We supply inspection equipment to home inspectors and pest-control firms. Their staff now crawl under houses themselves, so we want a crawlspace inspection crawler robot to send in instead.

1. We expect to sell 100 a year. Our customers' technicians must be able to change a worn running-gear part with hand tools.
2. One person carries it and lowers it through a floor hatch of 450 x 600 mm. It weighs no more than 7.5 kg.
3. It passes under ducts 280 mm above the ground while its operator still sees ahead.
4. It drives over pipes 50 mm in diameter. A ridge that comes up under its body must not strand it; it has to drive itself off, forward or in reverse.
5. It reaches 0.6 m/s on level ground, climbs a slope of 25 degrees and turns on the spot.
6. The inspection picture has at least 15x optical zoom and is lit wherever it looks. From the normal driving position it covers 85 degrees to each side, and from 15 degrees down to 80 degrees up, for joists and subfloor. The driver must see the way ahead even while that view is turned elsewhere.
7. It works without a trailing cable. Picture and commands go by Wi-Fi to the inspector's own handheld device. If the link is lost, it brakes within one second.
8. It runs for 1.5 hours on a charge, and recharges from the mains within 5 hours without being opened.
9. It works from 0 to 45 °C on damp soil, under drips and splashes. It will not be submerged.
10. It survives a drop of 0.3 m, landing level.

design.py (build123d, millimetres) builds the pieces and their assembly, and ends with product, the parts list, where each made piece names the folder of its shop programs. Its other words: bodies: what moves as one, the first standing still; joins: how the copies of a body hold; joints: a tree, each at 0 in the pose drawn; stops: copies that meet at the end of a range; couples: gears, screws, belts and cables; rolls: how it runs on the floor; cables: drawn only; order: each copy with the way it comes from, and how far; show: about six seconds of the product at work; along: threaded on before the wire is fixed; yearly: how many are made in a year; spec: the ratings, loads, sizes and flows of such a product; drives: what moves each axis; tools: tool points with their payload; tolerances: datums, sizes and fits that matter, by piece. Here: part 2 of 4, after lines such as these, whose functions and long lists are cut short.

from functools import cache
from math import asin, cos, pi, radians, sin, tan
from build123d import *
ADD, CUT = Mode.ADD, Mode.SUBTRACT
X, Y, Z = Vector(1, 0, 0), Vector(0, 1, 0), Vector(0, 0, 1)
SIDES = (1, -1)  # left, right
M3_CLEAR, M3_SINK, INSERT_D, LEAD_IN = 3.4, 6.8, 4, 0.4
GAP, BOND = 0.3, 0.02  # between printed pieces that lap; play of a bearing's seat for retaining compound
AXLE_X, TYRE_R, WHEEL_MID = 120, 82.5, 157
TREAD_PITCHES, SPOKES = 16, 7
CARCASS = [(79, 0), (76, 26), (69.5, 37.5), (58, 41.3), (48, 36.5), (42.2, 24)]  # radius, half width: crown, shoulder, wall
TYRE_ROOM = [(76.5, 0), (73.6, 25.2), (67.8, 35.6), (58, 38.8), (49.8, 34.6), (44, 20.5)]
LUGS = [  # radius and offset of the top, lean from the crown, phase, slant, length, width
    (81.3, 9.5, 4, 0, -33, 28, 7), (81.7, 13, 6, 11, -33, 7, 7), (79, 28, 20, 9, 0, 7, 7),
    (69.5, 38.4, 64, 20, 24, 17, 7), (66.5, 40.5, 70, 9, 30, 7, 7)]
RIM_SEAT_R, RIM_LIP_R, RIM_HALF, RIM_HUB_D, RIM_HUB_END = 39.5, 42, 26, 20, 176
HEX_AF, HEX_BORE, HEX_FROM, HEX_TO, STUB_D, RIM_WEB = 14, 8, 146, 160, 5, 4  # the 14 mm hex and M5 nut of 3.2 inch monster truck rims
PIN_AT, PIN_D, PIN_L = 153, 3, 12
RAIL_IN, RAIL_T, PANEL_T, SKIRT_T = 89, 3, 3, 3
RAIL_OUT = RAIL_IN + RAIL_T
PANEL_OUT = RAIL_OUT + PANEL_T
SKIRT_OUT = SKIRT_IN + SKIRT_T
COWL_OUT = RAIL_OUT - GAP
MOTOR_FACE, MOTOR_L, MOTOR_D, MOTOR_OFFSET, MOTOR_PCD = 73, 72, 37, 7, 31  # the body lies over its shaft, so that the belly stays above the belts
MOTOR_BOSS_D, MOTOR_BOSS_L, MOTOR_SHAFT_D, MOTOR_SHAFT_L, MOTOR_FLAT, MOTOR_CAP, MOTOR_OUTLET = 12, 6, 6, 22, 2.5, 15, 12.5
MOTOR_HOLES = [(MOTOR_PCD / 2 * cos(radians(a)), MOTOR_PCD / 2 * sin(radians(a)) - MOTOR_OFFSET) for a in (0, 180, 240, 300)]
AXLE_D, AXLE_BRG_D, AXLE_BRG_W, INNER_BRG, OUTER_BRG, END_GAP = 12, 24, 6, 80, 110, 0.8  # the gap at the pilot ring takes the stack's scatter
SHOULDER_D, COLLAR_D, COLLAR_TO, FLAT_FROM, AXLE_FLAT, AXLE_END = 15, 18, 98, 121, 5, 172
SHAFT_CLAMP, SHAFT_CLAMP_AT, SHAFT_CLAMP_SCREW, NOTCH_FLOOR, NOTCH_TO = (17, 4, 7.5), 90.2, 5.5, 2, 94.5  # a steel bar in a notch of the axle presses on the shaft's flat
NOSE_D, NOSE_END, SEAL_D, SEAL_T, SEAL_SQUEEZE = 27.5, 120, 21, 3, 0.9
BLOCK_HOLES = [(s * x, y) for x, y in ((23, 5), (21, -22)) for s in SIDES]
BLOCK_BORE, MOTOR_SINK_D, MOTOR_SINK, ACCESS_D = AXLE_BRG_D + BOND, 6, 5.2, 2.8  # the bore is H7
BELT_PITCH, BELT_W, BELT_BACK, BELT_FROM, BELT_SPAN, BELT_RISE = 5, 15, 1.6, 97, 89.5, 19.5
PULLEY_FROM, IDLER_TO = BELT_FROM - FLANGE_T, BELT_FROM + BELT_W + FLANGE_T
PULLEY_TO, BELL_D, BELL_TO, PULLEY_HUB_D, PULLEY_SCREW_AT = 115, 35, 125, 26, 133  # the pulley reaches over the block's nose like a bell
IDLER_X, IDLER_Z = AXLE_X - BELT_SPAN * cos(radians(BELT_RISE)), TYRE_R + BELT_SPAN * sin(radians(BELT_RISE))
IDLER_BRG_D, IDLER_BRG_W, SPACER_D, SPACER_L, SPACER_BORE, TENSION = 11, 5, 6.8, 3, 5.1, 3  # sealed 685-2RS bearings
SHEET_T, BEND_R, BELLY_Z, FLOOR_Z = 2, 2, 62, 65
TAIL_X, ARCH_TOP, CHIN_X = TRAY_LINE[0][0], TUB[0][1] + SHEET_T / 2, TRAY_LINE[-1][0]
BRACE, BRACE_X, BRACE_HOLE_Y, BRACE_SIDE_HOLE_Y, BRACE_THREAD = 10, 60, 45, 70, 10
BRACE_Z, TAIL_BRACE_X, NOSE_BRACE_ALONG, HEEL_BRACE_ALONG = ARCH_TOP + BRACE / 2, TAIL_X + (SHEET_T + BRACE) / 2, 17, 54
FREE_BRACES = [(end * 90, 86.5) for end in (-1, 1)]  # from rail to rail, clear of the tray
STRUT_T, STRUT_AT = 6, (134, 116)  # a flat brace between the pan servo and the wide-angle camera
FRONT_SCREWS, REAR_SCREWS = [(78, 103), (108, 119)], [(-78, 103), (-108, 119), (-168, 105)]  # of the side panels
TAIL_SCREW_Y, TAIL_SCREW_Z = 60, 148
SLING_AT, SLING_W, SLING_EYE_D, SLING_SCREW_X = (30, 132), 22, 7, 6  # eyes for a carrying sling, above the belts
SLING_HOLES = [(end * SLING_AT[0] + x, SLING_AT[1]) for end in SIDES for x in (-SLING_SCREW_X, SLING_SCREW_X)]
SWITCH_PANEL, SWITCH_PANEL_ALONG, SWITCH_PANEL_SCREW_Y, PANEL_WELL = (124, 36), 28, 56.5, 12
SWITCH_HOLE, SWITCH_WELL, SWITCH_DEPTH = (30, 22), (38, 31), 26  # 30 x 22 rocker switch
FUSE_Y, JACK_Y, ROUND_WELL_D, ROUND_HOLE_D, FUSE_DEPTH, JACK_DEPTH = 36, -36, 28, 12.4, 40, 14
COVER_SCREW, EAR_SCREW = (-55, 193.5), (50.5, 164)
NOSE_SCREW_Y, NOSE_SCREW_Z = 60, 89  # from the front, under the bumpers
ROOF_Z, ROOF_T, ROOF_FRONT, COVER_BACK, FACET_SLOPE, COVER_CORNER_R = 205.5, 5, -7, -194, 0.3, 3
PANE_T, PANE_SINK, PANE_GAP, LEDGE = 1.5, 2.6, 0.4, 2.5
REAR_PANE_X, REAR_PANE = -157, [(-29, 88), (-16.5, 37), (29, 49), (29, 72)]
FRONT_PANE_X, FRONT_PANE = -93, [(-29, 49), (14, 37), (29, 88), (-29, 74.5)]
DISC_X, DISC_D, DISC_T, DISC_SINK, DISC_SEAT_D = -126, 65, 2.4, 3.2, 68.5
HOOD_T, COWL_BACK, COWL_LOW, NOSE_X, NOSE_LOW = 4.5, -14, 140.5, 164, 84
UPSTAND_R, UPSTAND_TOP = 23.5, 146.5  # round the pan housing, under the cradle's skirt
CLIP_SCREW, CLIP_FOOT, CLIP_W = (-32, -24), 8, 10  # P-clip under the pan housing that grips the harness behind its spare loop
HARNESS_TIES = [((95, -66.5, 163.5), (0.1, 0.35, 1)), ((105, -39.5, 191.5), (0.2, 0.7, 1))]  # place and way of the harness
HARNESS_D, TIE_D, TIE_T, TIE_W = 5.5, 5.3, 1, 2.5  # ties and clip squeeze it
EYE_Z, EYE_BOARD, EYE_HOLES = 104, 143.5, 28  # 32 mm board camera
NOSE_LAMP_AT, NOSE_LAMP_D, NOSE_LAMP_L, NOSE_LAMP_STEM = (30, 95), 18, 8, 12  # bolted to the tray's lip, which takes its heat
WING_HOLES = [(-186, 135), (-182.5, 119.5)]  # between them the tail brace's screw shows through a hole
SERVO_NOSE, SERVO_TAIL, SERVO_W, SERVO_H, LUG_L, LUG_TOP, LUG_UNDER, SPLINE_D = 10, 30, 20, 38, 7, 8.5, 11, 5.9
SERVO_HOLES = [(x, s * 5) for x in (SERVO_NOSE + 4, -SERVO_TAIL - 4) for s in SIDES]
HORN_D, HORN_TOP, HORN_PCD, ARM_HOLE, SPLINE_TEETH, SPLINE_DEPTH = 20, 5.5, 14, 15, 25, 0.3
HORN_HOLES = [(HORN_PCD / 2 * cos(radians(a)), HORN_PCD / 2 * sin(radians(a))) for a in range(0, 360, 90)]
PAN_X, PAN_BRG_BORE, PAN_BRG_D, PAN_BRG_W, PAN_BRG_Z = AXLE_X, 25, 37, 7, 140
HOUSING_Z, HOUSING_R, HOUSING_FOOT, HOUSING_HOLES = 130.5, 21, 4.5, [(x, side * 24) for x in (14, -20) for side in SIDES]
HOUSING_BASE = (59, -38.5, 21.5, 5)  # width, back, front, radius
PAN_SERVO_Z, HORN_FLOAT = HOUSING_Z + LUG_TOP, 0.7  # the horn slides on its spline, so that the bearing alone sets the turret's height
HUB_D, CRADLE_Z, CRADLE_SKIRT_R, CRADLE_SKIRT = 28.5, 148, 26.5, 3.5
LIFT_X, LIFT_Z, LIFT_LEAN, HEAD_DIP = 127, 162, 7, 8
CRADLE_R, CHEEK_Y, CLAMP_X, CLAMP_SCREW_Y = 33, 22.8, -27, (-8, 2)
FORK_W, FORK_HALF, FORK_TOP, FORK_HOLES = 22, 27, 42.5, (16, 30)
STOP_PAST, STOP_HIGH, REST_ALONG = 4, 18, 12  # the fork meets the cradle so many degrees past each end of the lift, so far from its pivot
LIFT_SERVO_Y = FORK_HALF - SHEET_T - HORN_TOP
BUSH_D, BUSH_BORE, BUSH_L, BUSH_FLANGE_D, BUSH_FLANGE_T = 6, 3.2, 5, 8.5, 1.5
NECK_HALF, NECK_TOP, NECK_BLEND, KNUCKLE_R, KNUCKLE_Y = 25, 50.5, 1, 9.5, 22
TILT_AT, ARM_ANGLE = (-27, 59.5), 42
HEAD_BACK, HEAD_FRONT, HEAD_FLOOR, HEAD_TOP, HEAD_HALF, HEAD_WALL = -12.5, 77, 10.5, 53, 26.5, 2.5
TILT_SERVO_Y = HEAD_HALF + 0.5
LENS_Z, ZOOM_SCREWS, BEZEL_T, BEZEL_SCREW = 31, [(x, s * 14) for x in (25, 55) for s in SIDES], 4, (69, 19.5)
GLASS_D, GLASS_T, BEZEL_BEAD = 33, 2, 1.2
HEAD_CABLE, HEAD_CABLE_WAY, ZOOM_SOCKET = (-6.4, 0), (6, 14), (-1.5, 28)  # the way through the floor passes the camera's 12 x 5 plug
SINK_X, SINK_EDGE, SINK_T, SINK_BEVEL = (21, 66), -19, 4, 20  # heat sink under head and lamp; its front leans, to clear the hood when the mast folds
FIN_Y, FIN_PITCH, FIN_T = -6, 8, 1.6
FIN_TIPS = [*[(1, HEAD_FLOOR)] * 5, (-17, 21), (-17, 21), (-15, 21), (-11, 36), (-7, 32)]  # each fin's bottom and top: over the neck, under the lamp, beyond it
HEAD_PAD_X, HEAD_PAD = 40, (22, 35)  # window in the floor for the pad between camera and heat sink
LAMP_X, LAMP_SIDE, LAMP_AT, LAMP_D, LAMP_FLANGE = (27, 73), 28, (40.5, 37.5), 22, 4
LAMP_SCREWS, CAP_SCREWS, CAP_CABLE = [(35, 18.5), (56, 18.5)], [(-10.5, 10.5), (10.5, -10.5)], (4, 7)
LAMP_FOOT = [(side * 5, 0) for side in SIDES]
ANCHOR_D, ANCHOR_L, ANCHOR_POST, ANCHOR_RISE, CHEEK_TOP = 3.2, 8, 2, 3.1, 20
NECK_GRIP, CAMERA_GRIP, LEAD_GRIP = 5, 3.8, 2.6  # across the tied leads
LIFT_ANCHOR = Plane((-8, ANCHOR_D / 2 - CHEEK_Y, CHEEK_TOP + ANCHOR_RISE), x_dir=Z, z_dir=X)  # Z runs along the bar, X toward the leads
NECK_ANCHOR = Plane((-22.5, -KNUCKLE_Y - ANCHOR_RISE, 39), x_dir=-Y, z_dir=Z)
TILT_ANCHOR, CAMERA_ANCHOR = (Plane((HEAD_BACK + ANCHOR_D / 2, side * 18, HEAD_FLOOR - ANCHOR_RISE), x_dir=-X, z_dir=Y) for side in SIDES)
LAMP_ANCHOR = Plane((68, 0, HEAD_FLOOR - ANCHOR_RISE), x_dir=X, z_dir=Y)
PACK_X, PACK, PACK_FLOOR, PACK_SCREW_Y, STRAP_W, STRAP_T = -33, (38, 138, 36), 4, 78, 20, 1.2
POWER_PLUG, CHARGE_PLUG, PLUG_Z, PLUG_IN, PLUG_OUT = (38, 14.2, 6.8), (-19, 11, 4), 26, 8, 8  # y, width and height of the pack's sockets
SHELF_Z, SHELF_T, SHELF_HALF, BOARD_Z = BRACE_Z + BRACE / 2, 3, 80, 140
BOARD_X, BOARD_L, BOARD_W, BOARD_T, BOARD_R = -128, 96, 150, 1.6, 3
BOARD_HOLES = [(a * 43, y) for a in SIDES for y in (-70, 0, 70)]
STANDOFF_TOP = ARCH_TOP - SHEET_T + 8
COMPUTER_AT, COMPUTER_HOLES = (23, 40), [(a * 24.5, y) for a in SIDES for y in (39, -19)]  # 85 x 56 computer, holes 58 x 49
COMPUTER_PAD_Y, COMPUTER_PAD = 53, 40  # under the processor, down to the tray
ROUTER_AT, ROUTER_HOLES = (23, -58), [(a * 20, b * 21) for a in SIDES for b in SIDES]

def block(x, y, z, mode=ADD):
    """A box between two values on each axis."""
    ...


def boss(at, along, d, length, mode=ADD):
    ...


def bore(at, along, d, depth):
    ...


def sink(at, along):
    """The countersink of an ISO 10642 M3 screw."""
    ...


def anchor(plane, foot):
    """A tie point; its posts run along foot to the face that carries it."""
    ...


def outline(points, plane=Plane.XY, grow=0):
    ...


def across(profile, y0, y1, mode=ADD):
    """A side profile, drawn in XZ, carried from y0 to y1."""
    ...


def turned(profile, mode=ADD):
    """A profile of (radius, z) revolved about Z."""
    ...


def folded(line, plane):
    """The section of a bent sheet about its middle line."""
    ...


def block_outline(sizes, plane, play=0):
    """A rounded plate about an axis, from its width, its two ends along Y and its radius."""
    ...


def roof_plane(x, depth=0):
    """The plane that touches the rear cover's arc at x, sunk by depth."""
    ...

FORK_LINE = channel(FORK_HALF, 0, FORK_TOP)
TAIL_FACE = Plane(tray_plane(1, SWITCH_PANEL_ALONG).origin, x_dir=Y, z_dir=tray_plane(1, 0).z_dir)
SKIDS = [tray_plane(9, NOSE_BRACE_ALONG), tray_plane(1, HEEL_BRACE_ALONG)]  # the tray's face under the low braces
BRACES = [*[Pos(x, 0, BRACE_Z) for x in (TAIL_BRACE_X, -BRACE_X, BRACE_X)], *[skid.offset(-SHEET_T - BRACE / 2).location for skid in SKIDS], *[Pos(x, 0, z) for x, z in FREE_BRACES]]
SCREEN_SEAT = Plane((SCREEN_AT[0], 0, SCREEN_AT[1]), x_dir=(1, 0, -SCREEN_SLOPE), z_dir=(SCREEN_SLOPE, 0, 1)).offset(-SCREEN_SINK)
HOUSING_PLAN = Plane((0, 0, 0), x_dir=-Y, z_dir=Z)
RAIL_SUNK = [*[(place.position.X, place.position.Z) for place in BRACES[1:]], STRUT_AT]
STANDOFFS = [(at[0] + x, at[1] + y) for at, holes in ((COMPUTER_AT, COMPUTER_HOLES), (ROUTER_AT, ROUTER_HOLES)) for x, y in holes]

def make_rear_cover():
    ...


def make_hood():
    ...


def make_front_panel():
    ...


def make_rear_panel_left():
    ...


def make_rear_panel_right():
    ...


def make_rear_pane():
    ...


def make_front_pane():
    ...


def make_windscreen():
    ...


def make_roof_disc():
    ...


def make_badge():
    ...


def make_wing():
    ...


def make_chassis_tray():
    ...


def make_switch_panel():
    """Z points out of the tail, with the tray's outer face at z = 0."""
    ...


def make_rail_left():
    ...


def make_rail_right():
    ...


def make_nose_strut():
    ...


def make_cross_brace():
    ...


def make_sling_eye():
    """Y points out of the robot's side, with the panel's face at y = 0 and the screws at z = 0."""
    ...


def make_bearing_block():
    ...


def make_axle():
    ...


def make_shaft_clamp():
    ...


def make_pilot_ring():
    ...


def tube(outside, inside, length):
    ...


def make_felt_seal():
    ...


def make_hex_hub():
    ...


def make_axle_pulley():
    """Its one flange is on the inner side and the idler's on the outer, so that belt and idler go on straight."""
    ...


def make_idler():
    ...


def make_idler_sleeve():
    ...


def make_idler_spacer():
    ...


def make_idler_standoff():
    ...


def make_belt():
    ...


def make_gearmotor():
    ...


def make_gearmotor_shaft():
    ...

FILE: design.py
def crown(points, foot):
    """A tyre's section of five arcs, closed on the radius foot and revolved about Z."""
    flip = lambda point: (point[0], -point[1])
    with BuildPart() as ring:
        with BuildSketch(Plane.XZ):
            with BuildLine():
                ThreePointArc(flip(points[1]), points[0], points[1])
                for half in (points, [flip(point) for point in points]):
                    ThreePointArc(*half[1:4])
                    ThreePointArc(*half[3:6])
                Polyline(points[5], (foot, points[5][1]), (foot, -points[5][1]), flip(points[5]))
            make_face()
        revolve(axis=Axis.Z)
    return ring.part


def make_tyre():
    pitch = 360 / TREAD_PITCHES
    with BuildPart() as tyre:
        add(crown(CARCASS, RIM_SEAT_R))
        for side in SIDES:
            for r, w, lean, phase, slant, length, width in LUGS:
                top = Plane((r, 0, side * w), x_dir=Y, z_dir=(cos(radians(lean)), 0, side * sin(radians(lean))))
                with Locations(*[Rot(0, 0, phase + (k + (side < 0) / 2) * pitch) * top.location for k in range(TREAD_PITCHES)]):
                    Box(width, length, 7, rotation=(0, 0, side * slant), align=(Align.CENTER, Align.CENTER, Align.MAX))
        add(crown(TYRE_ROOM, RIM_SEAT_R - 1), mode=CUT)
    return tyre.part


def make_rim():
    near, far, inside = WHEEL_MID - RIM_HALF, WHEEL_MID + RIM_HALF, RIM_SEAT_R - 2
    with BuildPart() as rim:
        turned([(6, RIM_HUB_END - 11), (6, RIM_HUB_END - 2), (18, RIM_HUB_END - 2.5), (inside + 0.5, RIM_HUB_END - 7), (inside + 0.5, RIM_HUB_END - 15)])
        with BuildSketch(Plane.XY.offset(HEX_TO)):
            with PolarLocations(31, SPOKES, start_angle=90 + 180 / SPOKES):
                Ellipse(11.5, 8.5)
        extrude(amount=20, mode=CUT)
        with BuildSketch(Plane.XY.offset(RIM_HUB_END - 8)):
            with PolarLocations(28, SPOKES, start_angle=90 + 180 / SPOKES):
                Ellipse(16.5, 9.2)
        extrude(amount=10, mode=CUT)
        with PolarLocations(16, SPOKES, start_angle=90 + 180 / SPOKES):
            with Locations((0, 0, RIM_HUB_END - 7)):
                Cylinder(1.7, 3)
        turned([(inside, near), (RIM_LIP_R, near), (RIM_LIP_R, near + 2), (RIM_SEAT_R, near + 2), (RIM_SEAT_R, far - 2), (RIM_LIP_R, far - 2), (RIM_LIP_R, far), (RIM_LIP_R - 1, far + 1),
                (inside + 1.5, far + 1), (inside, far - 1)])
        boss((0, 0, HEX_FROM + 2), Z, 22, 18)
        boss((0, 0, HEX_TO), Z, RIM_HUB_D, RIM_HUB_END - HEX_TO)
        with BuildSketch(Plane.XY.offset(HEX_FROM)):
            RegularPolygon(HEX_AF / 2 + 0.05, 6, major_radius=False)
        extrude(amount=HEX_TO - HEX_FROM, mode=CUT)
        bore((0, 0, HEX_TO), Z, STUB_D + 0.3, RIM_WEB)
        bore((0, 0, HEX_TO + RIM_WEB), Z, 14, 20)
    return rim.part


# Mast

def make_servo(height=SERVO_H):
    """Z is the output's axis, with the case's top at z = 0."""
    with BuildPart() as case:
        block((-SERVO_TAIL, SERVO_NOSE), (-SERVO_W / 2, SERVO_W / 2), (-height, -2))
        fillet(case.edges().filter_by(Axis.Z), 1.5)
        with BuildSketch(Plane.XY.offset(-2)):
            with Locations((-6, 0)):
                SlotCenterToCenter(12, 18)
        extrude(amount=2)
        block((-SERVO_TAIL - LUG_L, SERVO_NOSE + LUG_L), (-9, 9), (-LUG_UNDER, -LUG_TOP))
        for x, y in SERVO_HOLES:
            bore((x, y, -LUG_UNDER), Z, 3.6, LUG_UNDER - LUG_TOP)
        bore((0, 0, 0), -Z, SPLINE_D + 0.06, 5)
    return case.part


def spline_teeth(z, play=0):
    radii = [SPLINE_D / 2 + play - SPLINE_DEPTH * (k % 2) for k in range(2 * SPLINE_TEETH)]
    return outline([(r * cos(k * pi / SPLINE_TEETH), r * sin(k * pi / SPLINE_TEETH)) for k, r in enumerate(radii)], Plane.XY.offset(z))


def make_servo_output():
    with BuildPart() as spline:
        boss((0, 0, -5), Z, SPLINE_D + 0.02, 5.4)
        extrude(spline_teeth(0.4), amount=3.6, dir=Z)
        bore((0, 0, 4), -Z, 3, 6.5)
    return spline.part


def horn(plan, holes):
    with BuildPart() as part:
        boss((0, 0, 0.8), Z, 9, HORN_TOP - 0.8)
        extrude(Pos(0, 0, HORN_TOP - 2.5) * plan, amount=2.5)
        extrude(spline_teeth(0, 0.01), amount=4, dir=Z, mode=CUT)
        bore((0, 0, 0), Z, 3.2, HORN_TOP)
        for x, y in holes:
            bore((x, y, HORN_TOP), -Z, 3, 2.5)
    return part.part


def make_round_horn():
    with BuildSketch() as plan:
        Circle(HORN_D / 2)
    return horn(plan.sketch, HORN_HOLES)


def make_arm_horn():
    with BuildSketch() as plan:
        with Locations((ARM_HOLE / 2, 0)):
            SlotCenterToCenter(ARM_HOLE, 9)
    return horn(plan.sketch, [(ARM_HOLE, 0)])


HOUSING_SEAT, HOUSING_BORE, HOUSING_WAY_D, HOUSING_RELIEF = PAN_BRG_Z - HOUSING_Z, PAN_BRG_D + BOND, 34, 1
SERVO_POCKET = (SERVO_W + 2, -SERVO_TAIL - 1, SERVO_NOSE + 1, 3.5)  # width, back, front, radius
HOUSING_TAPPED = [*SERVO_HOLES, CLIP_SCREW]


def make_pan_housing():
    r, way, top = HOUSING_BORE / 2, HOUSING_WAY_D / 2, HOUSING_SEAT + PAN_BRG_W
    with BuildPart() as housing:
        extrude(block_outline(HOUSING_BASE, HOUSING_PLAN), amount=HOUSING_FOOT)
        turned([(0, 0), (HOUSING_R, 0), (HOUSING_R, top - LEAD_IN), (HOUSING_R - LEAD_IN, top), (0, top)])
        turned([(0, HOUSING_SEAT - HOUSING_RELIEF), (way, HOUSING_SEAT - HOUSING_RELIEF), (way, HOUSING_SEAT), (r, HOUSING_SEAT), (r, top - LEAD_IN), (r + LEAD_IN, top), (0, top)], CUT)
        extrude(block_outline(SERVO_POCKET, HOUSING_PLAN), amount=HOUSING_SEAT + 0.2, mode=CUT)
        for x, y in HOUSING_HOLES:
            bore((x, y, 0), Z, M3_CLEAR, HOUSING_FOOT)
        for x, y in HOUSING_TAPPED:
            bore((x, y, 0), Z, 3, HOUSING_SEAT)
    return housing.part


HUB_L, HUB_POCKET, HUB_POCKET_D, HUB_SEAT_D, SCREW_WAY = CRADLE_Z - PAN_BRG_Z, PAN_SERVO_Z + HORN_FLOAT + HORN_TOP - PAN_BRG_Z, HORN_D + 0.1, PAN_BRG_BORE - 2 * BOND, 6.5


def make_pan_hub():
    """Its pocket centres the round horn, and with it the servo, on the bearing."""
    r, pocket = HUB_SEAT_D / 2, HUB_POCKET_D / 2
    with BuildPart() as hub:
        turned([(pocket + LEAD_IN, 0), (r - LEAD_IN, 0), (r, LEAD_IN), (r, PAN_BRG_W), (HUB_D / 2, PAN_BRG_W), (HUB_D / 2, HUB_L), (SCREW_WAY / 2, HUB_L), (SCREW_WAY / 2, HUB_POCKET),
                (pocket, HUB_POCKET), (pocket, LEAD_IN)])
        for x, y in HORN_HOLES:
            bore((x, y, HUB_L), -Z, M3_CLEAR, HUB_L - HUB_POCKET)
    return hub.part


PIVOT_X, PIVOT_Z = LIFT_X - PAN_X, LIFT_Z - CRADLE_Z
CRADLE_TOP = PIVOT_Z + SERVO_W / 2


def make_servo_cradle():
    floor, tail, nose = PIVOT_Z - SERVO_W / 2, PIVOT_X - SERVO_TAIL - GAP, PIVOT_X + SERVO_NOSE + GAP
    lug, bottom = LIFT_SERVO_Y - LUG_UNDER, LIFT_SERVO_Y - SERVO_H - GAP
    edge = lambda reach: FORK_W / 2 / cos(radians(STOP_PAST)) + reach * tan(radians(STOP_PAST))
    rest, stop, high = PIVOT_Z - edge(REST_ALONG), PIVOT_X - edge(STOP_HIGH), PIVOT_Z + STOP_HIGH
    with BuildPart() as cradle:
        block((-CRADLE_R, nose + 2), (-CHEEK_Y, LIFT_SERVO_Y), (0, floor))
        block((nose, nose + LUG_L), (lug - 9, LIFT_SERVO_Y), (0, floor))
        block((-CRADLE_R, tail), (-CHEEK_Y, LIFT_SERVO_Y), (0, CRADLE_TOP))
        across([(tail, 0), (tail, CHEEK_TOP), (PIVOT_X + 5, CHEEK_TOP), (nose + 2, floor), (nose + 2, 0)], -CHEEK_Y, bottom)
        anchor(LIFT_ANCHOR, -Z)
        block((nose, nose + LUG_L), (lug - 9, lug), (0, CRADLE_TOP))
        extrude(outline([(PIVOT_X + 5, -CHEEK_Y), (nose + 2, -CHEEK_Y), (nose + 2, -4)]), amount=CRADLE_TOP, dir=Z, mode=CUT)
        boss((0, 0, -CRADLE_SKIRT), Z, 2 * CRADLE_SKIRT_R, CRADLE_SKIRT + floor - 2)  # turntable
        for side in SIDES:  # rests of the folded fork
            block((PIVOT_X + 5, PIVOT_X + REST_ALONG), (side * (FORK_HALF - 10), side * (FORK_HALF + 0.5)), (-CRADLE_SKIRT, rest))
        across([(-CRADLE_R, 0), (stop, 0), (stop, high), (stop - 5, high), (-CRADLE_R, CRADLE_TOP - 8)], LIFT_SERVO_Y + GAP, FORK_HALF + 1)  # stop of the upright fork
        block((-CRADLE_R, tail), (LIFT_SERVO_Y, FORK_HALF), (0, CRADLE_TOP - 8))
        block((-CRADLE_R, stop), (LIFT_SERVO_Y, FORK_HALF), (0, floor))
        boss((0, 0, -CRADLE_SKIRT), Z, 2 * CRADLE_R, CRADLE_SKIRT + high, Mode.INTERSECT)
        bore((0, 0, 0), -Z, 2 * (UPSTAND_R + 1), CRADLE_SKIRT)  # its skirt sheds water outside the hood's upstand
        block((-CRADLE_R, tail), (lug, LIFT_SERVO_Y - LUG_TOP + GAP), (floor, CRADLE_TOP), CUT)  # takes the servo's rear lug
        for x, z in SERVO_HOLES[:2]:
            bore((PIVOT_X + x, lug, PIVOT_Z + z), -Y, INSERT_D, 7.5)
        for y in CLAMP_SCREW_Y:
            bore((CLAMP_X, y, CRADLE_TOP), -Z, INSERT_D, 7.5)
        bore((PIVOT_X, -CHEEK_Y, PIVOT_Z), Y, INSERT_D, CHEEK_Y + bottom)
        for x, y in HORN_HOLES:
            bore((x, y, 0), Z, M3_CLEAR, floor)
            sink((x, y, floor), -Z)
    return cradle.part


CLAMP_EDGE, CLAMP_Y = -21, (-16, 14)


def make_servo_clamp():
    with BuildPart() as clamp:
        with BuildSketch():
            Circle(CRADLE_R)
            with Locations((CLAMP_EDGE, CLAMP_Y[0])):
                Rectangle(CRADLE_R, CLAMP_Y[1] - CLAMP_Y[0], align=(Align.MAX, Align.MIN), mode=Mode.INTERSECT)
            with Locations(*[(CLAMP_X, y) for y in CLAMP_SCREW_Y]):
                Circle(M3_CLEAR / 2, mode=CUT)
        extrude(amount=SHEET_T)
    return clamp.part


def make_lift_bracket():
    with BuildPart() as fork:
        extrude(folded(FORK_LINE, Plane.YZ.offset(-FORK_W / 2)), amount=FORK_W, dir=X)
        for side in SIDES:
            boss((0, side * FORK_HALF, 0), -side * Y, FORK_W, SHEET_T)
        bore((0, -FORK_HALF, 0), Y, BUSH_D + 0.2, SHEET_T)
        bore((0, FORK_HALF, 0), -Y, SCREW_WAY - 0.3, SHEET_T)
        for a, b in HORN_HOLES:
            bore((a, -FORK_HALF, b), Y, 3.2, 2 * FORK_HALF)
            bore((a, b, FORK_TOP), -Z, M3_CLEAR, SHEET_T)
        for height in FORK_HOLES:
            bore((0, -FORK_HALF, height), Y, 3.2, 2 * FORK_HALF)
    return fork.part


def make_pivot_bush():
    r, top = BUSH_D / 2, BUSH_L + BUSH_FLANGE_T
    with BuildPart() as bush:
        turned([(BUSH_BORE / 2, 0), (r - LEAD_IN, 0), (r, LEAD_IN), (r, BUSH_L), (BUSH_FLANGE_D / 2, BUSH_L), (BUSH_FLANGE_D / 2, top), (BUSH_BORE / 2, top)])
    return bush.part


ARM_WAY = Vector(cos(radians(ARM_ANGLE)), 0, -sin(radians(ARM_ANGLE)))
ARM_FACE = TILT_SERVO_Y - HORN_TOP
ARM_SCREW_AT = Vector(TILT_AT[0], ARM_FACE - 5, TILT_AT[1]) + ARM_WAY * ARM_HOLE


def make_neck():
    r, (x, z) = FORK_W / 2, TILT_AT
    rim = lambda angle: (x + KNUCKLE_R * cos(radians(angle)), z + KNUCKLE_R * sin(radians(angle)))
    with BuildPart() as neck:
        block((-r, r), (-NECK_HALF, NECK_HALF), (FORK_TOP, NECK_TOP))
        fillet(neck.edges().group_by(Axis.Z)[-1].sort_by(Axis.X)[1:], NECK_BLEND)
        with BuildSketch(Plane.XZ, mode=Mode.PRIVATE) as arm:
            with BuildLine():
                ThreePointArc(rim(35), rim(135), rim(235))
                Polyline(rim(235), (-r - 5, FORK_TOP), (-r + 1.5, FORK_TOP), (-r + 1.5, NECK_TOP), rim(35))
            make_face()
        with BuildPart():
            across(arm.sketch, -KNUCKLE_Y, NECK_HALF)
            chamfer(edges().group_by(Axis.Y)[0].filter_by(GeomType.LINE).sort_by(Axis.Z)[-1], NECK_BLEND)
        at = NECK_ANCHOR.origin
        block((at.X - ANCHOR_D / 2, at.X + ANCHOR_D / 2), (-KNUCKLE_Y, 8 - KNUCKLE_Y), (at.Z - ANCHOR_L / 2, NECK_TOP))  # lug behind the harness
        anchor(NECK_ANCHOR, Y)
        for a, b in HORN_HOLES:
            bore((a, b, FORK_TOP), Z, INSERT_D, 6)
            bore((a, b, FORK_TOP), Z, 2.4, NECK_TOP - FORK_TOP)
        bore((x, -KNUCKLE_Y, z), Y, INSERT_D, 7.5)
        for y, width, reach in ((ARM_FACE, 9.2, ARM_HOLE), (ARM_FACE - 2.2, SCREW_WAY, 0)):  # ways for the arm horn and its screw
            with BuildSketch(Plane((x, y, z), x_dir=ARM_WAY, z_dir=Y)):
                with Locations(((reach - 12) / 2, 0)):
                    SlotCenterToCenter(reach + 12, width)
            extrude(amount=8, mode=CUT)
        bore(ARM_SCREW_AT, Y, M3_CLEAR, 5)
        bore(ARM_SCREW_AT, -Y, 6.2, 45)
    return neck.part


def make_camera_box():
    inside, low, high = HEAD_HALF - HEAD_WALL, HEAD_FLOOR + HEAD_WALL, HEAD_TOP - HEAD_WALL
    lug, w = TILT_SERVO_Y + LUG_TOP, SERVO_W / 2
    with BuildPart() as box:
        block((HEAD_BACK, HEAD_FRONT), (-HEAD_HALF, HEAD_HALF), (HEAD_FLOOR, HEAD_TOP))
        fillet(box.edges().filter_by(Axis.X).group_by(Axis.Z)[-1], 2)
        block((HEAD_BACK + HEAD_WALL, HEAD_FRONT), (-inside, inside), (low, high), CUT)
        with BuildSketch(Plane.XZ, mode=Mode.PRIVATE) as cheek:
            Circle(6.5)
            Polygon((-6.5, 0), (6.5, 0), (9, HEAD_FLOOR), (-9, HEAD_FLOOR), align=None)
        across(cheek.sketch, -HEAD_HALF, -KNUCKLE_Y - 2 * GAP)
        bore((0, -HEAD_HALF, 0), Y, BUSH_D + 0.4, 5)
        for plane in (CAMERA_ANCHOR, TILT_ANCHOR, LAMP_ANCHOR):
            anchor(plane, Z)
        foot, top = -SERVO_NOSE - LUG_L - 0.5, SERVO_TAIL + LUG_L + 0.5  # frame of the tilt servo
        across([(-w, foot), (w, foot), (w + 4.5, foot + 7), (w + 4.5, 0), (w + 10, HEAD_FLOOR + 2), (w + 10, top), (-w, top)], HEAD_HALF, lug)
        block((-w, w + GAP), (HEAD_HALF, lug), (-SERVO_NOSE - GAP, SERVO_TAIL + GAP), CUT)
        for z, x in SERVO_HOLES:
            bore((x, lug, -z), -Y, INSERT_D, 7.5)
        for x, z in LAMP_SCREWS:
            block((x - 4.5, x + 4.5), (inside - 2.5, inside), (low, z + 4.5))
            bore((x, HEAD_HALF, z), -Y, INSERT_D, HEAD_WALL + 2.5)
        for x, y in (*ZOOM_SCREWS, *[(BEZEL_SCREW[0], side * BEZEL_SCREW[1]) for side in SIDES]):
            bore((x, y, HEAD_FLOOR), Z, M3_CLEAR, HEAD_WALL)
        with BuildSketch(Plane.XY.offset(HEAD_FLOOR)):
            with Locations(HEAD_CABLE):
                RectangleRounded(*HEAD_CABLE_WAY, 1.5)
            with Locations((HEAD_PAD_X, 0)):
                Rectangle(*HEAD_PAD)
        extrude(amount=HEAD_WALL, mode=CUT)
    return box.part


SINK_ROOT = HEAD_FLOOR - SINK_T


def make_heat_sink():
    with BuildPart() as fins:
        with BuildSketch(Plane.YZ.offset(SINK_X[0])):
            with Locations((SINK_EDGE, SINK_ROOT)):
                Rectangle(FIN_Y + (len(FIN_TIPS) - 1) * FIN_PITCH - SINK_EDGE, SINK_T, align=Align.MIN)
            for k, (bottom, top) in enumerate(FIN_TIPS):
                with Locations((FIN_Y + k * FIN_PITCH, (bottom + top) / 2)):
                    Rectangle(FIN_T, top - bottom)
        extrude(amount=HEAD_FRONT - SINK_X[0])
        split(bisect_by=Plane((SINK_X[1], 0, HEAD_FLOOR), z_dir=(-cos(radians(SINK_BEVEL)), 0, sin(radians(SINK_BEVEL)))))
        for x, y in ZOOM_SCREWS:
            bore((x, y, HEAD_FLOOR), -Z, M3_CLEAR, SINK_T)
    return fins.part


def gap_pad(length, width, height):
    """A soft thermal pad, as it is squeezed."""
    with BuildPart() as pad:
        Box(length, width, height, align=(Align.CENTER, Align.CENTER, Align.MIN))
    return pad.part


def make_camera_pad():
    return gap_pad(HEAD_PAD[0] - 1, HEAD_PAD[1] - 1, HEAD_WALL)


def make_computer_pad():
    return gap_pad(COMPUTER_PAD, COMPUTER_PAD, STANDOFF_TOP - ARCH_TOP)


BEZEL_HALF = HEAD_HALF - HEAD_WALL - GAP


def bezel_plate():
    with BuildPart() as plate:
        block((HEAD_FRONT - BEZEL_T, HEAD_FRONT), (-BEZEL_HALF, BEZEL_HALF), (HEAD_FLOOR + HEAD_WALL, HEAD_TOP - HEAD_WALL - GAP))
        chamfer(plate.faces().sort_by(Axis.X)[-1].edges(), BEZEL_BEAD)
    return plate.part


def make_bezel():
    low, back = HEAD_FLOOR + HEAD_WALL, HEAD_FRONT - BEZEL_T
    with BuildPart() as bezel:
        add(bezel_plate())
        for side in SIDES:
            block((BEZEL_SCREW[0] - 4.5, back), (side * (BEZEL_SCREW[1] - 4), side * BEZEL_HALF), (low, low + 6))
            bore((BEZEL_SCREW[0], side * BEZEL_SCREW[1], low), Z, INSERT_D, 6)
        bore((back, 0, LENS_Z), X, GLASS_D - 4, BEZEL_T)
        bore((back, 0, LENS_Z), X, GLASS_D + 0.6, GLASS_T + GAP)
    return bezel.part


def make_bezel_seal():
    """A bead of sealant in the bezel's chamfer, all round the box's mouth."""
    with BuildPart() as bead:
        block((HEAD_FRONT - BEZEL_BEAD, HEAD_FRONT), (HEAD_WALL - HEAD_HALF, HEAD_HALF - HEAD_WALL), (HEAD_FLOOR + HEAD_WALL, HEAD_TOP - HEAD_WALL))
        add(bezel_plate(), mode=CUT)
    return bead.part


def make_glass(d):
    with BuildPart() as glass:
        boss((0, 0, 0), Z, d, GLASS_T)
    return glass.part


def make_zoom_camera():
    low = HEAD_FLOOR + HEAD_WALL
    with BuildPart() as camera:
        block((4, 58), (-21, 21), (low, low + 36))
        boss((58, 0, LENS_Z), X, 33, 14)
        bore((72, 0, LENS_Z), -X, 27, 1.5)
        block((1, 4), (-17, 17), (low + 14, low + 34))  # encoder board
        block((ZOOM_SOCKET[0] - 2.5, 1), (HEAD_CABLE[1] - 6, HEAD_CABLE[1] + 6), (ZOOM_SOCKET[1], ZOOM_SOCKET[1] + 6))  # socket
        for x, y in ZOOM_SCREWS:
            bore((x, y, low), Z, 3, 5)
    return camera.part


def make_lamp_housing():
    (back, front), (y, z), half = LAMP_X, LAMP_AT, LAMP_SIDE / 2
    with BuildPart() as housing:
        block(LAMP_X, (y - half, y + half), (z - half, z + half))
        fillet(housing.edges().filter_by(Axis.X).group_by(Axis.Y)[-1], 1.5)
        block((back + 2, front - 11), (HEAD_HALF, HEAD_HALF + LAMP_FLANGE), (LAMP_SCREWS[0][1] - 5, z - half))
        bore((back, y, z), X, LAMP_D + 0.5, front - back - 1.6)
        bore((back, y, z), X, LAMP_D - 2, front - back)
        block((44, 49), (y - 6, y + 1), (z, z + half), CUT)  # vent over the heat sink
        for a, b in LAMP_SCREWS:
            bore((a, HEAD_HALF, b), Y, M3_CLEAR, LAMP_FLANGE)
        for a, b in CAP_SCREWS:
            bore((back, y + a, z + b), X, 1.7, 6.5)
    return housing.part


def make_lamp_cap():
    with BuildPart() as cap:
        with BuildSketch():
            RectangleRounded(LAMP_SIDE, LAMP_SIDE, 1.5)
            with Locations(*LAMP_FOOT):
                Circle(M3_CLEAR / 2, mode=CUT)
            with Locations(*CAP_SCREWS):
                Circle(1.2, mode=CUT)
            with Locations(CAP_CABLE):
                Circle(2.5, mode=CUT)
        extrude(amount=SHEET_T)
    return cap.part


def make_lamp():
    with BuildPart() as lamp:
        with BuildSketch():
            SlotOverall(17, 7)
        extrude(amount=12)
        boss((0, 0, 12), Z, 14, 18)
        for z in range(12, 28, 4):
            boss((0, 0, z), Z, LAMP_D, 2)
        boss((0, 0, 28), Z, LAMP_D, 16)
        for x, y in LAMP_FOOT:
            bore((x, y, 0), Z, 3, 6)
    return lamp.part


def make_head_grommet():
    """Slit, so that it goes round the leads after the plug has passed; it closes tight on them."""
    width, length = HEAD_CABLE_WAY
    with BuildPart() as ring:
        for lip, z, height in ((0.5, -0.8, 0.8), (0, 0, HEAD_WALL), (0.5, HEAD_WALL, 0.8)):
            with BuildSketch(Plane.XY.offset(z)):
                RectangleRounded(width + 2 * lip, length + 2 * lip, 1.5 + lip)
                SlotOverall(CAMERA_GRIP, 2.5, rotation=90, mode=CUT)
                Rectangle(0.2, length, align=(Align.CENTER, Align.MIN), mode=CUT)
            extrude(amount=height)
    return ring.part


def make_lamp_grommet():
    with BuildPart() as ring:
        turned([(1.6, -SHEET_T - 1), (3.1, -SHEET_T - 1), (3.1, -SHEET_T), (2.5, -SHEET_T), (2.5, 0), (4, 0), (3.4, 7), (1.6, 7)])
    return ring.part


def make_cable_tie():
    with BuildPart() as tie:
        Cylinder(TIE_D / 2 + TIE_T, TIE_W)
        block((TIE_D / 2, TIE_D / 2 + 3.5), (-2.2, 2.2), (-2.2, 2.2))
        Cylinder(TIE_D / 2, 5, mode=CUT)
    return tie.part


def make_anchored_tie(grip):
    """Drawn tight round an anchor's bar, at the origin, and the leads beside it."""
    r, leads, span = ANCHOR_D / 2, grip / 2, (ANCHOR_D + grip) / 2
    lean = asin((r - leads) / span)
    touch = lambda x, radius, side: (x + radius * sin(lean), side * radius * cos(lean))
    with BuildPart() as tie:
        block((span + leads, span + leads + 3.5), (-2.2, 2.2), (-2.2, 2.2))
        with BuildSketch():
            for band, mode in ((TIE_T, ADD), (0, CUT)):
                with BuildLine():
                    ThreePointArc(touch(0, r + band, 1), (-r - band, 0), touch(0, r + band, -1))
                    Line(touch(0, r + band, -1), touch(span, leads + band, -1))
                    ThreePointArc(touch(span, leads + band, -1), (span + leads + band, 0), touch(span, leads + band, 1))
                    Line(touch(span, leads + band, 1), touch(0, r + band, 1))
                make_face(mode=mode)
        extrude(amount=TIE_W / 2, both=True)
    return tie.part


def make_harness_clip():
    r = TIE_D / 2 + 1
    with BuildPart() as clip:
        boss((-CLIP_W / 2, 0, r), X, 2 * r, CLIP_W)
        block((-CLIP_W / 2, CLIP_W / 2), (-CLIP_FOOT - 4, 0), (0, 2))
        bore((-CLIP_W / 2, 0, r), X, TIE_D, CLIP_W)
        bore((0, -CLIP_FOOT, 0), Z, M3_CLEAR, 2)
    return clip.part


# Bought electrics

def make_battery():
    with BuildPart() as pack:
        Box(*PACK, align=(Align.CENTER, Align.CENTER, Align.MIN))
        fillet(pack.edges().filter_by(Axis.Y).group_by(Axis.Z)[-1], 3)
        for y, width, height in (POWER_PLUG, CHARGE_PLUG):
            block((-PACK[0] / 2, PLUG_IN - PACK[0] / 2), (y - width / 2, y + width / 2), (PLUG_Z - height / 2, PLUG_Z + height / 2), CUT)
    return pack.part


def pack_plug(y, width, height):
    with BuildPart() as part:
        block((0, PLUG_IN), (-width / 2 - 0.02, width / 2 + 0.02), (-height / 2 - 0.02, height / 2 + 0.02))
        block((-PLUG_OUT, 0), (-width / 2 - 0.7, width / 2 + 0.7), (-height / 2 - 0.7, height / 2 + 0.7))
    return part.part


def make_battery_plug():
    return pack_plug(*POWER_PLUG)


def make_charge_plug():
    return pack_plug(*CHARGE_PLUG)

def make_strap():
    with BuildPart() as strap:
        with BuildSketch(Plane.XZ):
            low = STRAP_T + 0.4
            with Locations((0, (low + PACK_FLOOR + PACK[2]) / 2)):
                RectangleRounded(PACK[0] + 2 * STRAP_T, PACK_FLOOR + PACK[2] - low + 2 * STRAP_T, 1)
                Rectangle(PACK[0], PACK_FLOOR + PACK[2] - low, mode=CUT)
        extrude(amount=STRAP_W / 2, both=True)
    return strap.part


def module(length, width, holes, hole_d, parts):
    """A bought circuit board with its larger parts as (x, y, height)."""
    with BuildPart() as board:
        with BuildSketch():
            RectangleRounded(length, width, 3)
            with Locations(*holes):
                Circle(hole_d / 2, mode=CUT)
        extrude(amount=BOARD_T)
        for x, y, height in parts:
            block(x, y, (BOARD_T, BOARD_T + height))
    return board.part


def make_computer():
    return module(56, 85, COMPUTER_HOLES, 2.75, [((-26, -10), (-44, -23), 13.5), ((-7, 7), (-44, -27), 15.5), ((11, 25), (-44, -27), 15.5), ((-12, 10), (2, 24), 9), ((-27, -22), (-15, 35), 8.5)])


def make_router():
    return module(48, 50, ROUTER_HOLES, 2.75, [((-19, 2), (-15, 15), 3.5), ((6, 25), (-16.5, -0.5), 13.5), ((6, 25), (0.5, 16.5), 13.5), ((-6, 4), (19, 24), 6)])


EYE_SCREWS = [(a * EYE_HOLES / 2, b * EYE_HOLES / 2) for a in SIDES for b in SIDES]


def make_wide_camera():
    with BuildPart() as camera:
        add(module(32, 32, EYE_SCREWS, 2.4, [((-8, 8), (-8, 8), 6)]))
        boss((0, 0, BOARD_T), Z, 14, 17)  # M12 lens
        block((8, 14), (-5, 5), (-3.6, 0))  # socket
    return camera.part


def make_antenna():
    with BuildPart() as strip:
        block((-24, 24), (-7, 7), (0, 1))
    return strip.part


def make_switch():
    x, y = (size / 2 - 0.25 for size in SWITCH_HOLE)
    with BuildPart() as switch:
        block((-x, x), (-y, y), (-18, 0))
        block((-x - 1.5, x + 1.5), (-y - 2, y + 2), (0, 2))
        block((-7, 7), (-3.2, 3.2), (-SWITCH_DEPTH, -18))  # its tabs
        across([(-12, 2), (12, 2), (12, 7), (-12, 4)], -9, 9)  # rocker under its boot
        for end in SIDES:  # spring catches
            block((end * (x - 2), end * x), (-y, y), (-14, -1.5), CUT)
            across([(end * (x + dx), z) for dx, z in ((-0.8, -14), (0, -14), (0.8, -3), (0.8, -SHEET_T), (0, -SHEET_T))], -4, 4)
    return switch.part


def make_charge_socket():
    """GX12, with its cap on."""
    with BuildPart() as socket:
        turned([(0, -JACK_DEPTH), (3, -JACK_DEPTH), (3, -9), (6, -9), (6, 0), (7.5, 0), (7.5, 2), (7, 2), (7, 8), (6, 9), (0, 9)])
    return socket.part


def make_nose_lamp():
    """Z points ahead, with the tray's outer face at z = 0."""
    r, top = NOSE_LAMP_D / 2, NOSE_LAMP_L
    with BuildPart() as lamp:
        turned([(0, -NOSE_LAMP_STEM), (3, -NOSE_LAMP_STEM), (3, -9), (6, -9), (6, 0), (r, 0), (r, top - 1), (r - 1, top), (r - 2, top), (r - 2, top - 1), (0, top - 1)])
    return lamp.part


def make_fuse_holder():
    with BuildPart() as holder:
        turned([(0, -FUSE_DEPTH), (2.5, -FUSE_DEPTH), (2.5, 6 - FUSE_DEPTH), (5, 6 - FUSE_DEPTH), (5, -9), (6, -9), (6, 0), (7.5, 0), (7.5, 2), (6, 2), (6, 8), (0, 8)])
    return holder.part


# Standard parts

def key_socket(af, top, depth):
    with BuildSketch(Plane.XY.offset(top)) as hexagon:
        RegularPolygon(af / 2, 6, major_radius=False)
    extrude(hexagon.sketch, amount=-depth, mode=CUT)


@cache
def screw(standard, d, length):
    r = d / 2
    tip = [(0, -length), (r - 0.12 * d, -length), (r, 0.12 * d - length)]
    head, key = {
        "ISO4762": ([(r, 0), (2.75, 0), (2.75, 2.7), (2.5, 3), (0, 3)], (2.5, 3, 1.6)),
        "ISO7380": ([(r, 0), (0.95 * d, 0), (0.95 * d, 0.08 * d), (0.86 * d, 0.22 * d), (0.65 * d, 0.42 * d), (0.42 * d, 0.55 * d), (0, 0.55 * d)], (d * 2 / 3, 0.55 * d, 0.35 * d)),
        "ISO10642": ([(r, -1.86), (3.36, 0), (0, 0)], (2, 0, 1.3)),
        "ISO4026": ([(r, 0), (0, 0)], (1.5, 0, 2)),
        "ISO4017": ([(r, 0), (0, 0)], None),
        "TAPPING": ([(r, 0), (2.1, 0), (2.1, 1), (1.4, 1.8), (0, 1.8)], (1.4, 1.8, 0.9))}[standard]
    with BuildPart() as part:
        turned(([(0, -length), (0.2, -length), (r, 1.8 - length)] if standard == "TAPPING" else tip) + head)
        if key:
            key_socket(*key)
        else:
            with BuildSketch():
                RegularPolygon(4, 6, major_radius=False)
            extrude(amount=3.5)
    return part.part


def nut(d, af, height, collar=0):
    with BuildPart() as part:
        with BuildSketch():
            RegularPolygon(af / 2, 6, major_radius=False)
        extrude(amount=height)
        if collar:
            boss((0, 0, height), Z, af - 0.5, collar)
        bore((0, 0, 0), Z, d, height + collar)
    return part.part


def insert(length):
    with BuildPart() as part:
        turned([(1.5, 0), (INSERT_D / 2, 0), (INSERT_D / 2, -length), (1.5, -length)])
    return part.part


def make_clinch_nut():
    with BuildPart() as part:
        turned([(1.5, -0.9), (2.1, -0.9), (2.1, 0), (3.15, 0), (3.15, 1.5), (1.5, 1.5)])
    return part.part


def make_wheel_pin():
    with BuildPart() as pin:
        turned([(0, 0), (1.2, 0), (1.5, 0.3), (1.5, PIN_L - 0.3), (1.2, PIN_L), (0, PIN_L)])
    return pin.part


def rings(inside, outside, width):
    """A ball bearing's inner and outer ring."""
    a, b, c, edge = inside / 2, (inside + 0.32 * (outside - inside)) / 2, outside / 2, 0.3
    with BuildPart() as inner:
        turned([(a + edge, 0), (b, 0), (b, width), (a + edge, width), (a, width - edge), (a, edge)])
    with BuildPart() as outer:
        turned([(b + 0.05, 0), (c - edge, 0), (c, edge), (c, width - edge), (c - edge, width), (b + 0.05, width)])
    return inner.part, outer.part


# Places

def facing(at, out):
    """A fastener's place: its head bears at this point and looks this way."""
    return Plane(at, z_dir=out).location


def on_sides(points, y):
    """Screws that go in from the left, then from the right."""
    return [facing((x, side * y, z), side * Y) for side in SIDES for x, z in points]


CORNERS = {"front left": (1, 1), "rear left": (-1, 1), "front right": (1, -1), "rear right": (-1, -1)}
AXLES = [Plane((end * AXLE_X, 0, TYRE_R), x_dir=side * X, z_dir=side * Y).location for end, side in CORNERS.values()]
HUBS, IDLERS = ([Plane((end * x, 0, z), x_dir=-side * X, z_dir=side * Y).location for end, side in CORNERS.values()] for x, z in ((AXLE_X, TYRE_R), (IDLER_X, IDLER_Z)))
BELTS = [hub * Rot(0, 0, BELT_RISE if end == side else 180 - BELT_RISE) for hub, (end, side) in zip(HUBS, CORNERS.values())]
RIMS = [hub * Rot(0, 0, -60 if end > 0 else 180) for hub, (end, side) in zip(HUBS, CORNERS.values())]
TYRES = [hub * Pos(0, 0, WHEEL_MID) * Rot(0, 90 + 90 * side, 0) for hub, (end, side) in zip(HUBS, CORNERS.values())]
along = lambda places, *steps: [place * Pos(0, 0, z) for place in places for z in steps]
AXLE_BEARINGS, IDLER_BEARINGS = along(AXLES, INNER_BRG, OUTER_BRG), along(IDLERS, BELT_FROM, BELT_FROM + IDLER_BRG_W + SPACER_L)
SHAFT_CLAMPS = [axle * Pos(0, MOTOR_FLAT, SHAFT_CLAMP_AT) for axle in AXLES]
TAIL_PART = lambda y: TAIL_FACE.location * Pos(y, 0, -PANEL_WELL)
EYE = Plane((EYE_BOARD - BOARD_T, 0, EYE_Z), x_dir=Y, z_dir=X).location
NOSE_LAMP = Plane((CHIN_X + SHEET_T / 2, *NOSE_LAMP_AT), x_dir=Y, z_dir=X).location
BOARD, PACK_AT = Pos(BOARD_X, 0, BOARD_Z), Pos(PACK_X, 0, ARCH_TOP)
HOUSING, PAN_SERVO, PAN_HORN, CRADLE = (Pos(PAN_X, 0, z) for z in (HOUSING_Z, PAN_SERVO_Z, PAN_SERVO_Z + HORN_FLOAT, CRADLE_Z))
CLIP = HOUSING * Pos(*CLIP_SCREW) * Rot(180, 0, 0) * Pos(0, CLIP_FOOT)
PACK_PLUG = lambda plug: PACK_AT * Pos(-PACK[0] / 2, plug[0], PACK_FLOOR + PLUG_Z)
LIFT_SERVO = Plane((LIFT_X, LIFT_SERVO_Y, LIFT_Z), x_dir=X, z_dir=Y).location
MAST = Pos(LIFT_X, 0, LIFT_Z) * Rot(0, LIFT_LEAN, 0)
HEAD = MAST * Pos(TILT_AT[0], 0, TILT_AT[1]) * Rot(0, HEAD_DIP - LIFT_LEAN, 0)
LIFT_HORN = MAST * Plane((0, LIFT_SERVO_Y, 0), x_dir=X, z_dir=Y).location
TILT_SERVO = HEAD * Plane((0, TILT_SERVO_Y, 0), x_dir=-Z, z_dir=-Y).location
TILT_HORN = MAST * Plane((TILT_AT[0], TILT_SERVO_Y, TILT_AT[1]), x_dir=ARM_WAY, z_dir=-Y).location
BUSHES = [facing((LIFT_X, -CHEEK_Y, LIFT_Z), -Y), HEAD * facing((0, -KNUCKLE_Y, 0), -Y)]
LAMP_CAP = HEAD * Plane((LAMP_X[0] - SHEET_T, *LAMP_AT), x_dir=Y, z_dir=X).location
TIES = [Plane(at, x_dir=Y.cross(Vector(way)), z_dir=way).location for at, way in HARNESS_TIES]
NECK_TIE, CAMERA_TIE = MAST * NECK_ANCHOR.location, HEAD * CAMERA_ANCHOR.location
LIFT_TIE, TILT_TIE, LAMP_TIE = CRADLE * LIFT_ANCHOR.location, HEAD * TILT_ANCHOR.location, HEAD * LAMP_ANCHOR.location
PANES = lambda x: [roof_plane(x, PANE_SINK).location * flip for flip in (Pos(), Pos(0, 0, PANE_T) * Rot(180, 0, 0))]

CLINCH_NUTS = [*[Pos(PACK_X, side * PACK_SCREW_Y, ARCH_TOP - SHEET_T) * Rot(180, 0, 0) for side in SIDES],
               *[facing((TAIL_X + SHEET_T / 2, side * TAIL_SCREW_Y, TAIL_SCREW_Z), X) for side in SIDES],
               *[facing((CHIN_X - SHEET_T / 2, side * NOSE_SCREW_Y, NOSE_SCREW_Z), -X) for side in SIDES]]
TRAY_SCREWS = [*[facing((TAIL_X - SHEET_T / 2, side * BRACE_SIDE_HOLE_Y, BRACE_Z), -X) for side in SIDES],
               *[facing((x, side * BRACE_HOLE_Y, ARCH_TOP - SHEET_T), -Z) for x in (-BRACE_X, BRACE_X) for side in SIDES],
               *[facing(skid.origin + Y * side * BRACE_HOLE_Y, skid.z_dir) for skid in SKIDS for side in SIDES]]
SWITCH_PANEL_SCREWS = [TAIL_FACE.location * Pos(side * SWITCH_PANEL_SCREW_Y, 0) for side in SIDES]
BLOCK_SCREWS = [axle * Pos(x, y, PANEL_OUT) for axle in AXLES for x, y in BLOCK_HOLES]
RAIL_SCREWS, TIE_SCREWS = on_sides(RAIL_SUNK[:-len(FREE_BRACES) - 1], RAIL_OUT), on_sides([*FREE_BRACES, STRUT_AT], RAIL_OUT)
MOTOR_SCREWS = [axle * Pos(x, y, PANEL_OUT - MOTOR_SINK) for axle in AXLES for x, y in MOTOR_HOLES]
SHAFT_CLAMP_SCREWS = [bar * facing((side * SHAFT_CLAMP_SCREW, SHAFT_CLAMP[1], 0), Y) for bar in SHAFT_CLAMPS for side in SIDES]
PULLEY_INSERTS = [axle * facing((0, 12, PULLEY_SCREW_AT), Y) for axle in AXLES]
PULLEY_SET_SCREWS = [axle * facing((0, AXLE_FLAT + 8, PULLEY_SCREW_AT), Y) for axle in AXLES]
SIDE_SCREWS = on_sides([*FRONT_SCREWS, *REAR_SCREWS], PANEL_OUT)
SLING_EYES = [Pos(end * SLING_AT[0], side * PANEL_OUT, SLING_AT[1]) * Rot(0, 0, 90 - 90 * side) for side in SIDES for end in SIDES]
SLING_SCREWS = on_sides(SLING_HOLES, PANEL_OUT + SHEET_T)
WING_SCREWS, TAIL_BRACE_SCREWS = on_sides(WING_HOLES, PANEL_OUT), on_sides([(TAIL_BRACE_X, BRACE_Z)], RAIL_OUT)
HOOD_SCREWS, COVER_SCREWS = on_sides([EAR_SCREW], SKIRT_OUT), on_sides([COVER_SCREW], SKIRT_OUT)
NOSE_SCREWS = [facing((NOSE_X, side * NOSE_SCREW_Y, NOSE_SCREW_Z), X) for side in SIDES]
TAIL_SCREWS = [facing((COVER_BACK, side * TAIL_SCREW_Y, TAIL_SCREW_Z), -X) for side in SIDES]
SHELF_SCREWS = [Pos(x, side * BRACE_HOLE_Y, SHELF_Z + SHELF_T) for x in (TAIL_BRACE_X, -BRACE_X) for side in SIDES]
PACK_SCREWS = [PACK_AT * Pos(0, side * PACK_SCREW_Y, PACK_FLOOR) for side in SIDES]
BOARD_INSERTS = [BOARD * Pos(x, y) for x, y in BOARD_HOLES]
MODULE_SCREWS = [Pos(x, y, STANDOFF_TOP + BOARD_T) for x, y in STANDOFFS]
EYE_TAPPERS = [EYE * facing((x, y, 0), -Z) for x, y in EYE_SCREWS]
HOUSING_SCREWS = [HOUSING * facing((x, y, 0), -Z) for x, y in HOUSING_HOLES]
PAN_SERVO_SCREWS = [PAN_SERVO * facing((x, y, -LUG_UNDER), -Z) for x, y in SERVO_HOLES]
SERVO_SCREWS = [*[LIFT_SERVO * Pos(x, y, -LUG_TOP) for x, y in SERVO_HOLES[:2]], *[TILT_SERVO * facing((x, y, -LUG_UNDER), -Z) for x, y in SERVO_HOLES]]
SPLINE_SCREWS = along([LIFT_HORN, TILT_HORN], HORN_TOP)
CRADLE_SCREWS = [CRADLE * Pos(x, y, PIVOT_Z - SERVO_W / 2) for x, y in HORN_HOLES]
CLAMP_INSERTS = [CRADLE * Pos(CLAMP_X, y, CRADLE_TOP) for y in CLAMP_SCREW_Y]
HORN_SCREWS = [LIFT_HORN * Pos(x, y, HORN_TOP + SHEET_T) for x, y in HORN_HOLES]
NECK_INSERTS = [MAST * facing((x, y, FORK_TOP), -Z) for x, y in HORN_HOLES]
ARM_SCREW = MAST * facing(ARM_SCREW_AT, -Y)
ZOOM_FIXINGS = [HEAD * facing((x, y, SINK_ROOT), -Z) for x, y in ZOOM_SCREWS]
BEZEL_INSERTS = [HEAD * facing((BEZEL_SCREW[0], side * BEZEL_SCREW[1], HEAD_FLOOR + HEAD_WALL), -Z) for side in SIDES]
LAMP_INSERTS = [HEAD * facing((x, HEAD_HALF, z), Y) for x, z in LAMP_SCREWS]
CAP_TAPPERS = [LAMP_CAP * facing((x, y, 0), -Z) for x, y in CAP_SCREWS]
LAMP_FIXINGS = [LAMP_CAP * facing((x, y, 0), -Z) for x, y in LAMP_FOOT]
LONG_INSERTS = {  # M3 x 6, by the piece that they are set in
    "Rear panel left-1": on_sides([COVER_SCREW], PANEL_OUT)[:1], "Rear panel right-1": on_sides([COVER_SCREW], PANEL_OUT)[1:],
    "Hood-1": [*[place * Rot(180, 0, 0) for place in on_sides([EAR_SCREW], COWL_OUT - 7)], *along(HOUSING_SCREWS, -HOUSING_FOOT)],
    "Board shelf-1": BOARD_INSERTS, "Switch panel-1": along(SWITCH_PANEL_SCREWS, -SHEET_T),
    **{f"Axle pulley-{k + 1}": [place] for k, place in enumerate(PULLEY_INSERTS)},
    "Servo cradle-1": [*CLAMP_INSERTS, *along(SERVO_SCREWS[:2], LUG_TOP - LUG_UNDER)], "Neck-1": BUSHES[1:],
    "Camera box-1": along(SERVO_SCREWS[2:], LUG_TOP - LUG_UNDER)}
SHORT_INSERTS = {"Servo cradle-1": BUSHES[:1], "Neck-1": NECK_INSERTS, "Camera box-1": LAMP_INSERTS, "Bezel-1": BEZEL_INSERTS}  # M3 x 4

if __name__ == "__main__":
    front_panel, rear_pane, front_pane, brace, antenna = make_front_panel(), make_rear_pane(), make_front_pane(), make_cross_brace(), make_antenna()
    gearmotor, motor_shaft, bearing_block, pilot_ring, axle, felt = make_gearmotor(), make_gearmotor_shaft(), make_bearing_block(), make_pilot_ring(), make_axle(), make_felt_seal()
    pulley, idler, sleeve, spacer, standoff, belt = make_axle_pulley(), make_idler(), make_idler_sleeve(), make_idler_spacer(), make_idler_standoff(), make_belt()
    shaft_clamp, hex_hub, pin, rim, tyre = make_shaft_clamp(), make_hex_hub(), make_wheel_pin(), make_rim(), make_tyre()
    axle_inner, axle_outer = rings(AXLE_D, AXLE_BRG_D, AXLE_BRG_W)
    idler_inner, idler_outer = rings(5, IDLER_BRG_D, IDLER_BRG_W)
    pan_inner, pan_outer = rings(PAN_BRG_BORE, PAN_BRG_D, PAN_BRG_W)
    servo, spline, round_horn, bush = make_servo(), make_servo_output(), make_round_horn(), make_pivot_bush()
    long_insert, short_insert, clinch_nut, post, washer, locknut = insert(6), insert(4), make_clinch_nut(), tube(4.2, 2.5, 8), tube(10, 5.3, 1), nut(5, 8, 4.7, 1.5)
    m3x6, m3x8, m3x10 = (screw("ISO7380", 3, length) for length in (6, 8, 10))
    tapper, lead_tie = screw("TAPPING", 2.2, 6.5), make_anchored_tie(LEAD_GRIP)
    assembly = Compound(children=[
        Pos() * make_chassis_tray(),  # Chassis tray-1
        Pos(0, RAIL_IN, 0) * make_rail_left(),  # Rail left-1
        Pos(0, -RAIL_IN, 0) * make_rail_right(),  # Rail right-1
        *[place * brace for place in BRACES],  # Cross brace
        Pos(STRUT_AT[0], 0, STRUT_AT[1]) * make_nose_strut(),  # Nose strut-1
        TAIL_FACE.location * make_switch_panel(),  # Switch panel-1
        *[Pos(0, y, 0) * front_panel for y in (RAIL_OUT, -PANEL_OUT)],  # Front panel
        Pos(0, RAIL_OUT, 0) * make_rear_panel_left(),  # Rear panel left-1
        Pos(0, -RAIL_OUT, 0) * make_rear_panel_right(),  # Rear panel right-1
        Pos() * make_hood(),  # Hood-1
        SCREEN_SEAT.location * make_windscreen(),  # Windscreen-1
        Pos() * make_rear_cover(),  # Rear cover-1
        *[place * rear_pane for place in PANES(REAR_PANE_X)],  # Rear pane
        *[place * front_pane for place in PANES(FRONT_PANE_X)],  # Front pane
        roof_plane(DISC_X, DISC_SINK).location * make_roof_disc(),  # Roof disc-1
        Pos(0, 0, ROOF_Z) * make_badge(),  # Badge-1
        Pos() * make_wing(),  # Wing-1
        *[place * make_sling_eye() for place in SLING_EYES],  # Sling eye
        *[place * gearmotor for place in AXLES],  # Gearmotor
        *[place * motor_shaft for place in AXLES],  # Gearmotor shaft
        *[place * bearing_block for place in AXLES],  # Bearing block
        *[place * pilot_ring for place in along(AXLES, MOTOR_FACE)],  # Pilot ring
        *[place * axle_inner for place in AXLE_BEARINGS],  # Axle bearing inner ring
        *[place * axle_outer for place in AXLE_BEARINGS],  # Axle bearing outer ring
        *[place * axle for place in AXLES],  # Axle
        *[place * shaft_clamp for place in SHAFT_CLAMPS],  # Shaft clamp
        *[place * felt for place in along(AXLES, NOSE_END - SEAL_T)],  # Felt seal
        *[place * pulley for place in AXLES],  # Axle pulley
        *[place * belt for place in along(BELTS, BELT_FROM)],  # Belt
        *[place * idler for place in IDLERS],  # Idler
        *[place * sleeve for place in along(IDLERS, PULLEY_FROM)],  # Idler sleeve
        *[place * idler_inner for place in IDLER_BEARINGS],  # Idler bearing inner ring
        *[place * idler_outer for place in IDLER_BEARINGS],  # Idler bearing outer ring
        *[place * spacer for place in along(IDLER_BEARINGS, IDLER_BRG_W)],  # Idler spacer
        *[place * standoff for place in along(IDLERS, RAIL_OUT)],  # Idler standoff
        *[place * screw("ISO4017", 5, 35) for place in along(IDLERS, IDLER_TO)],  # Idler bolt
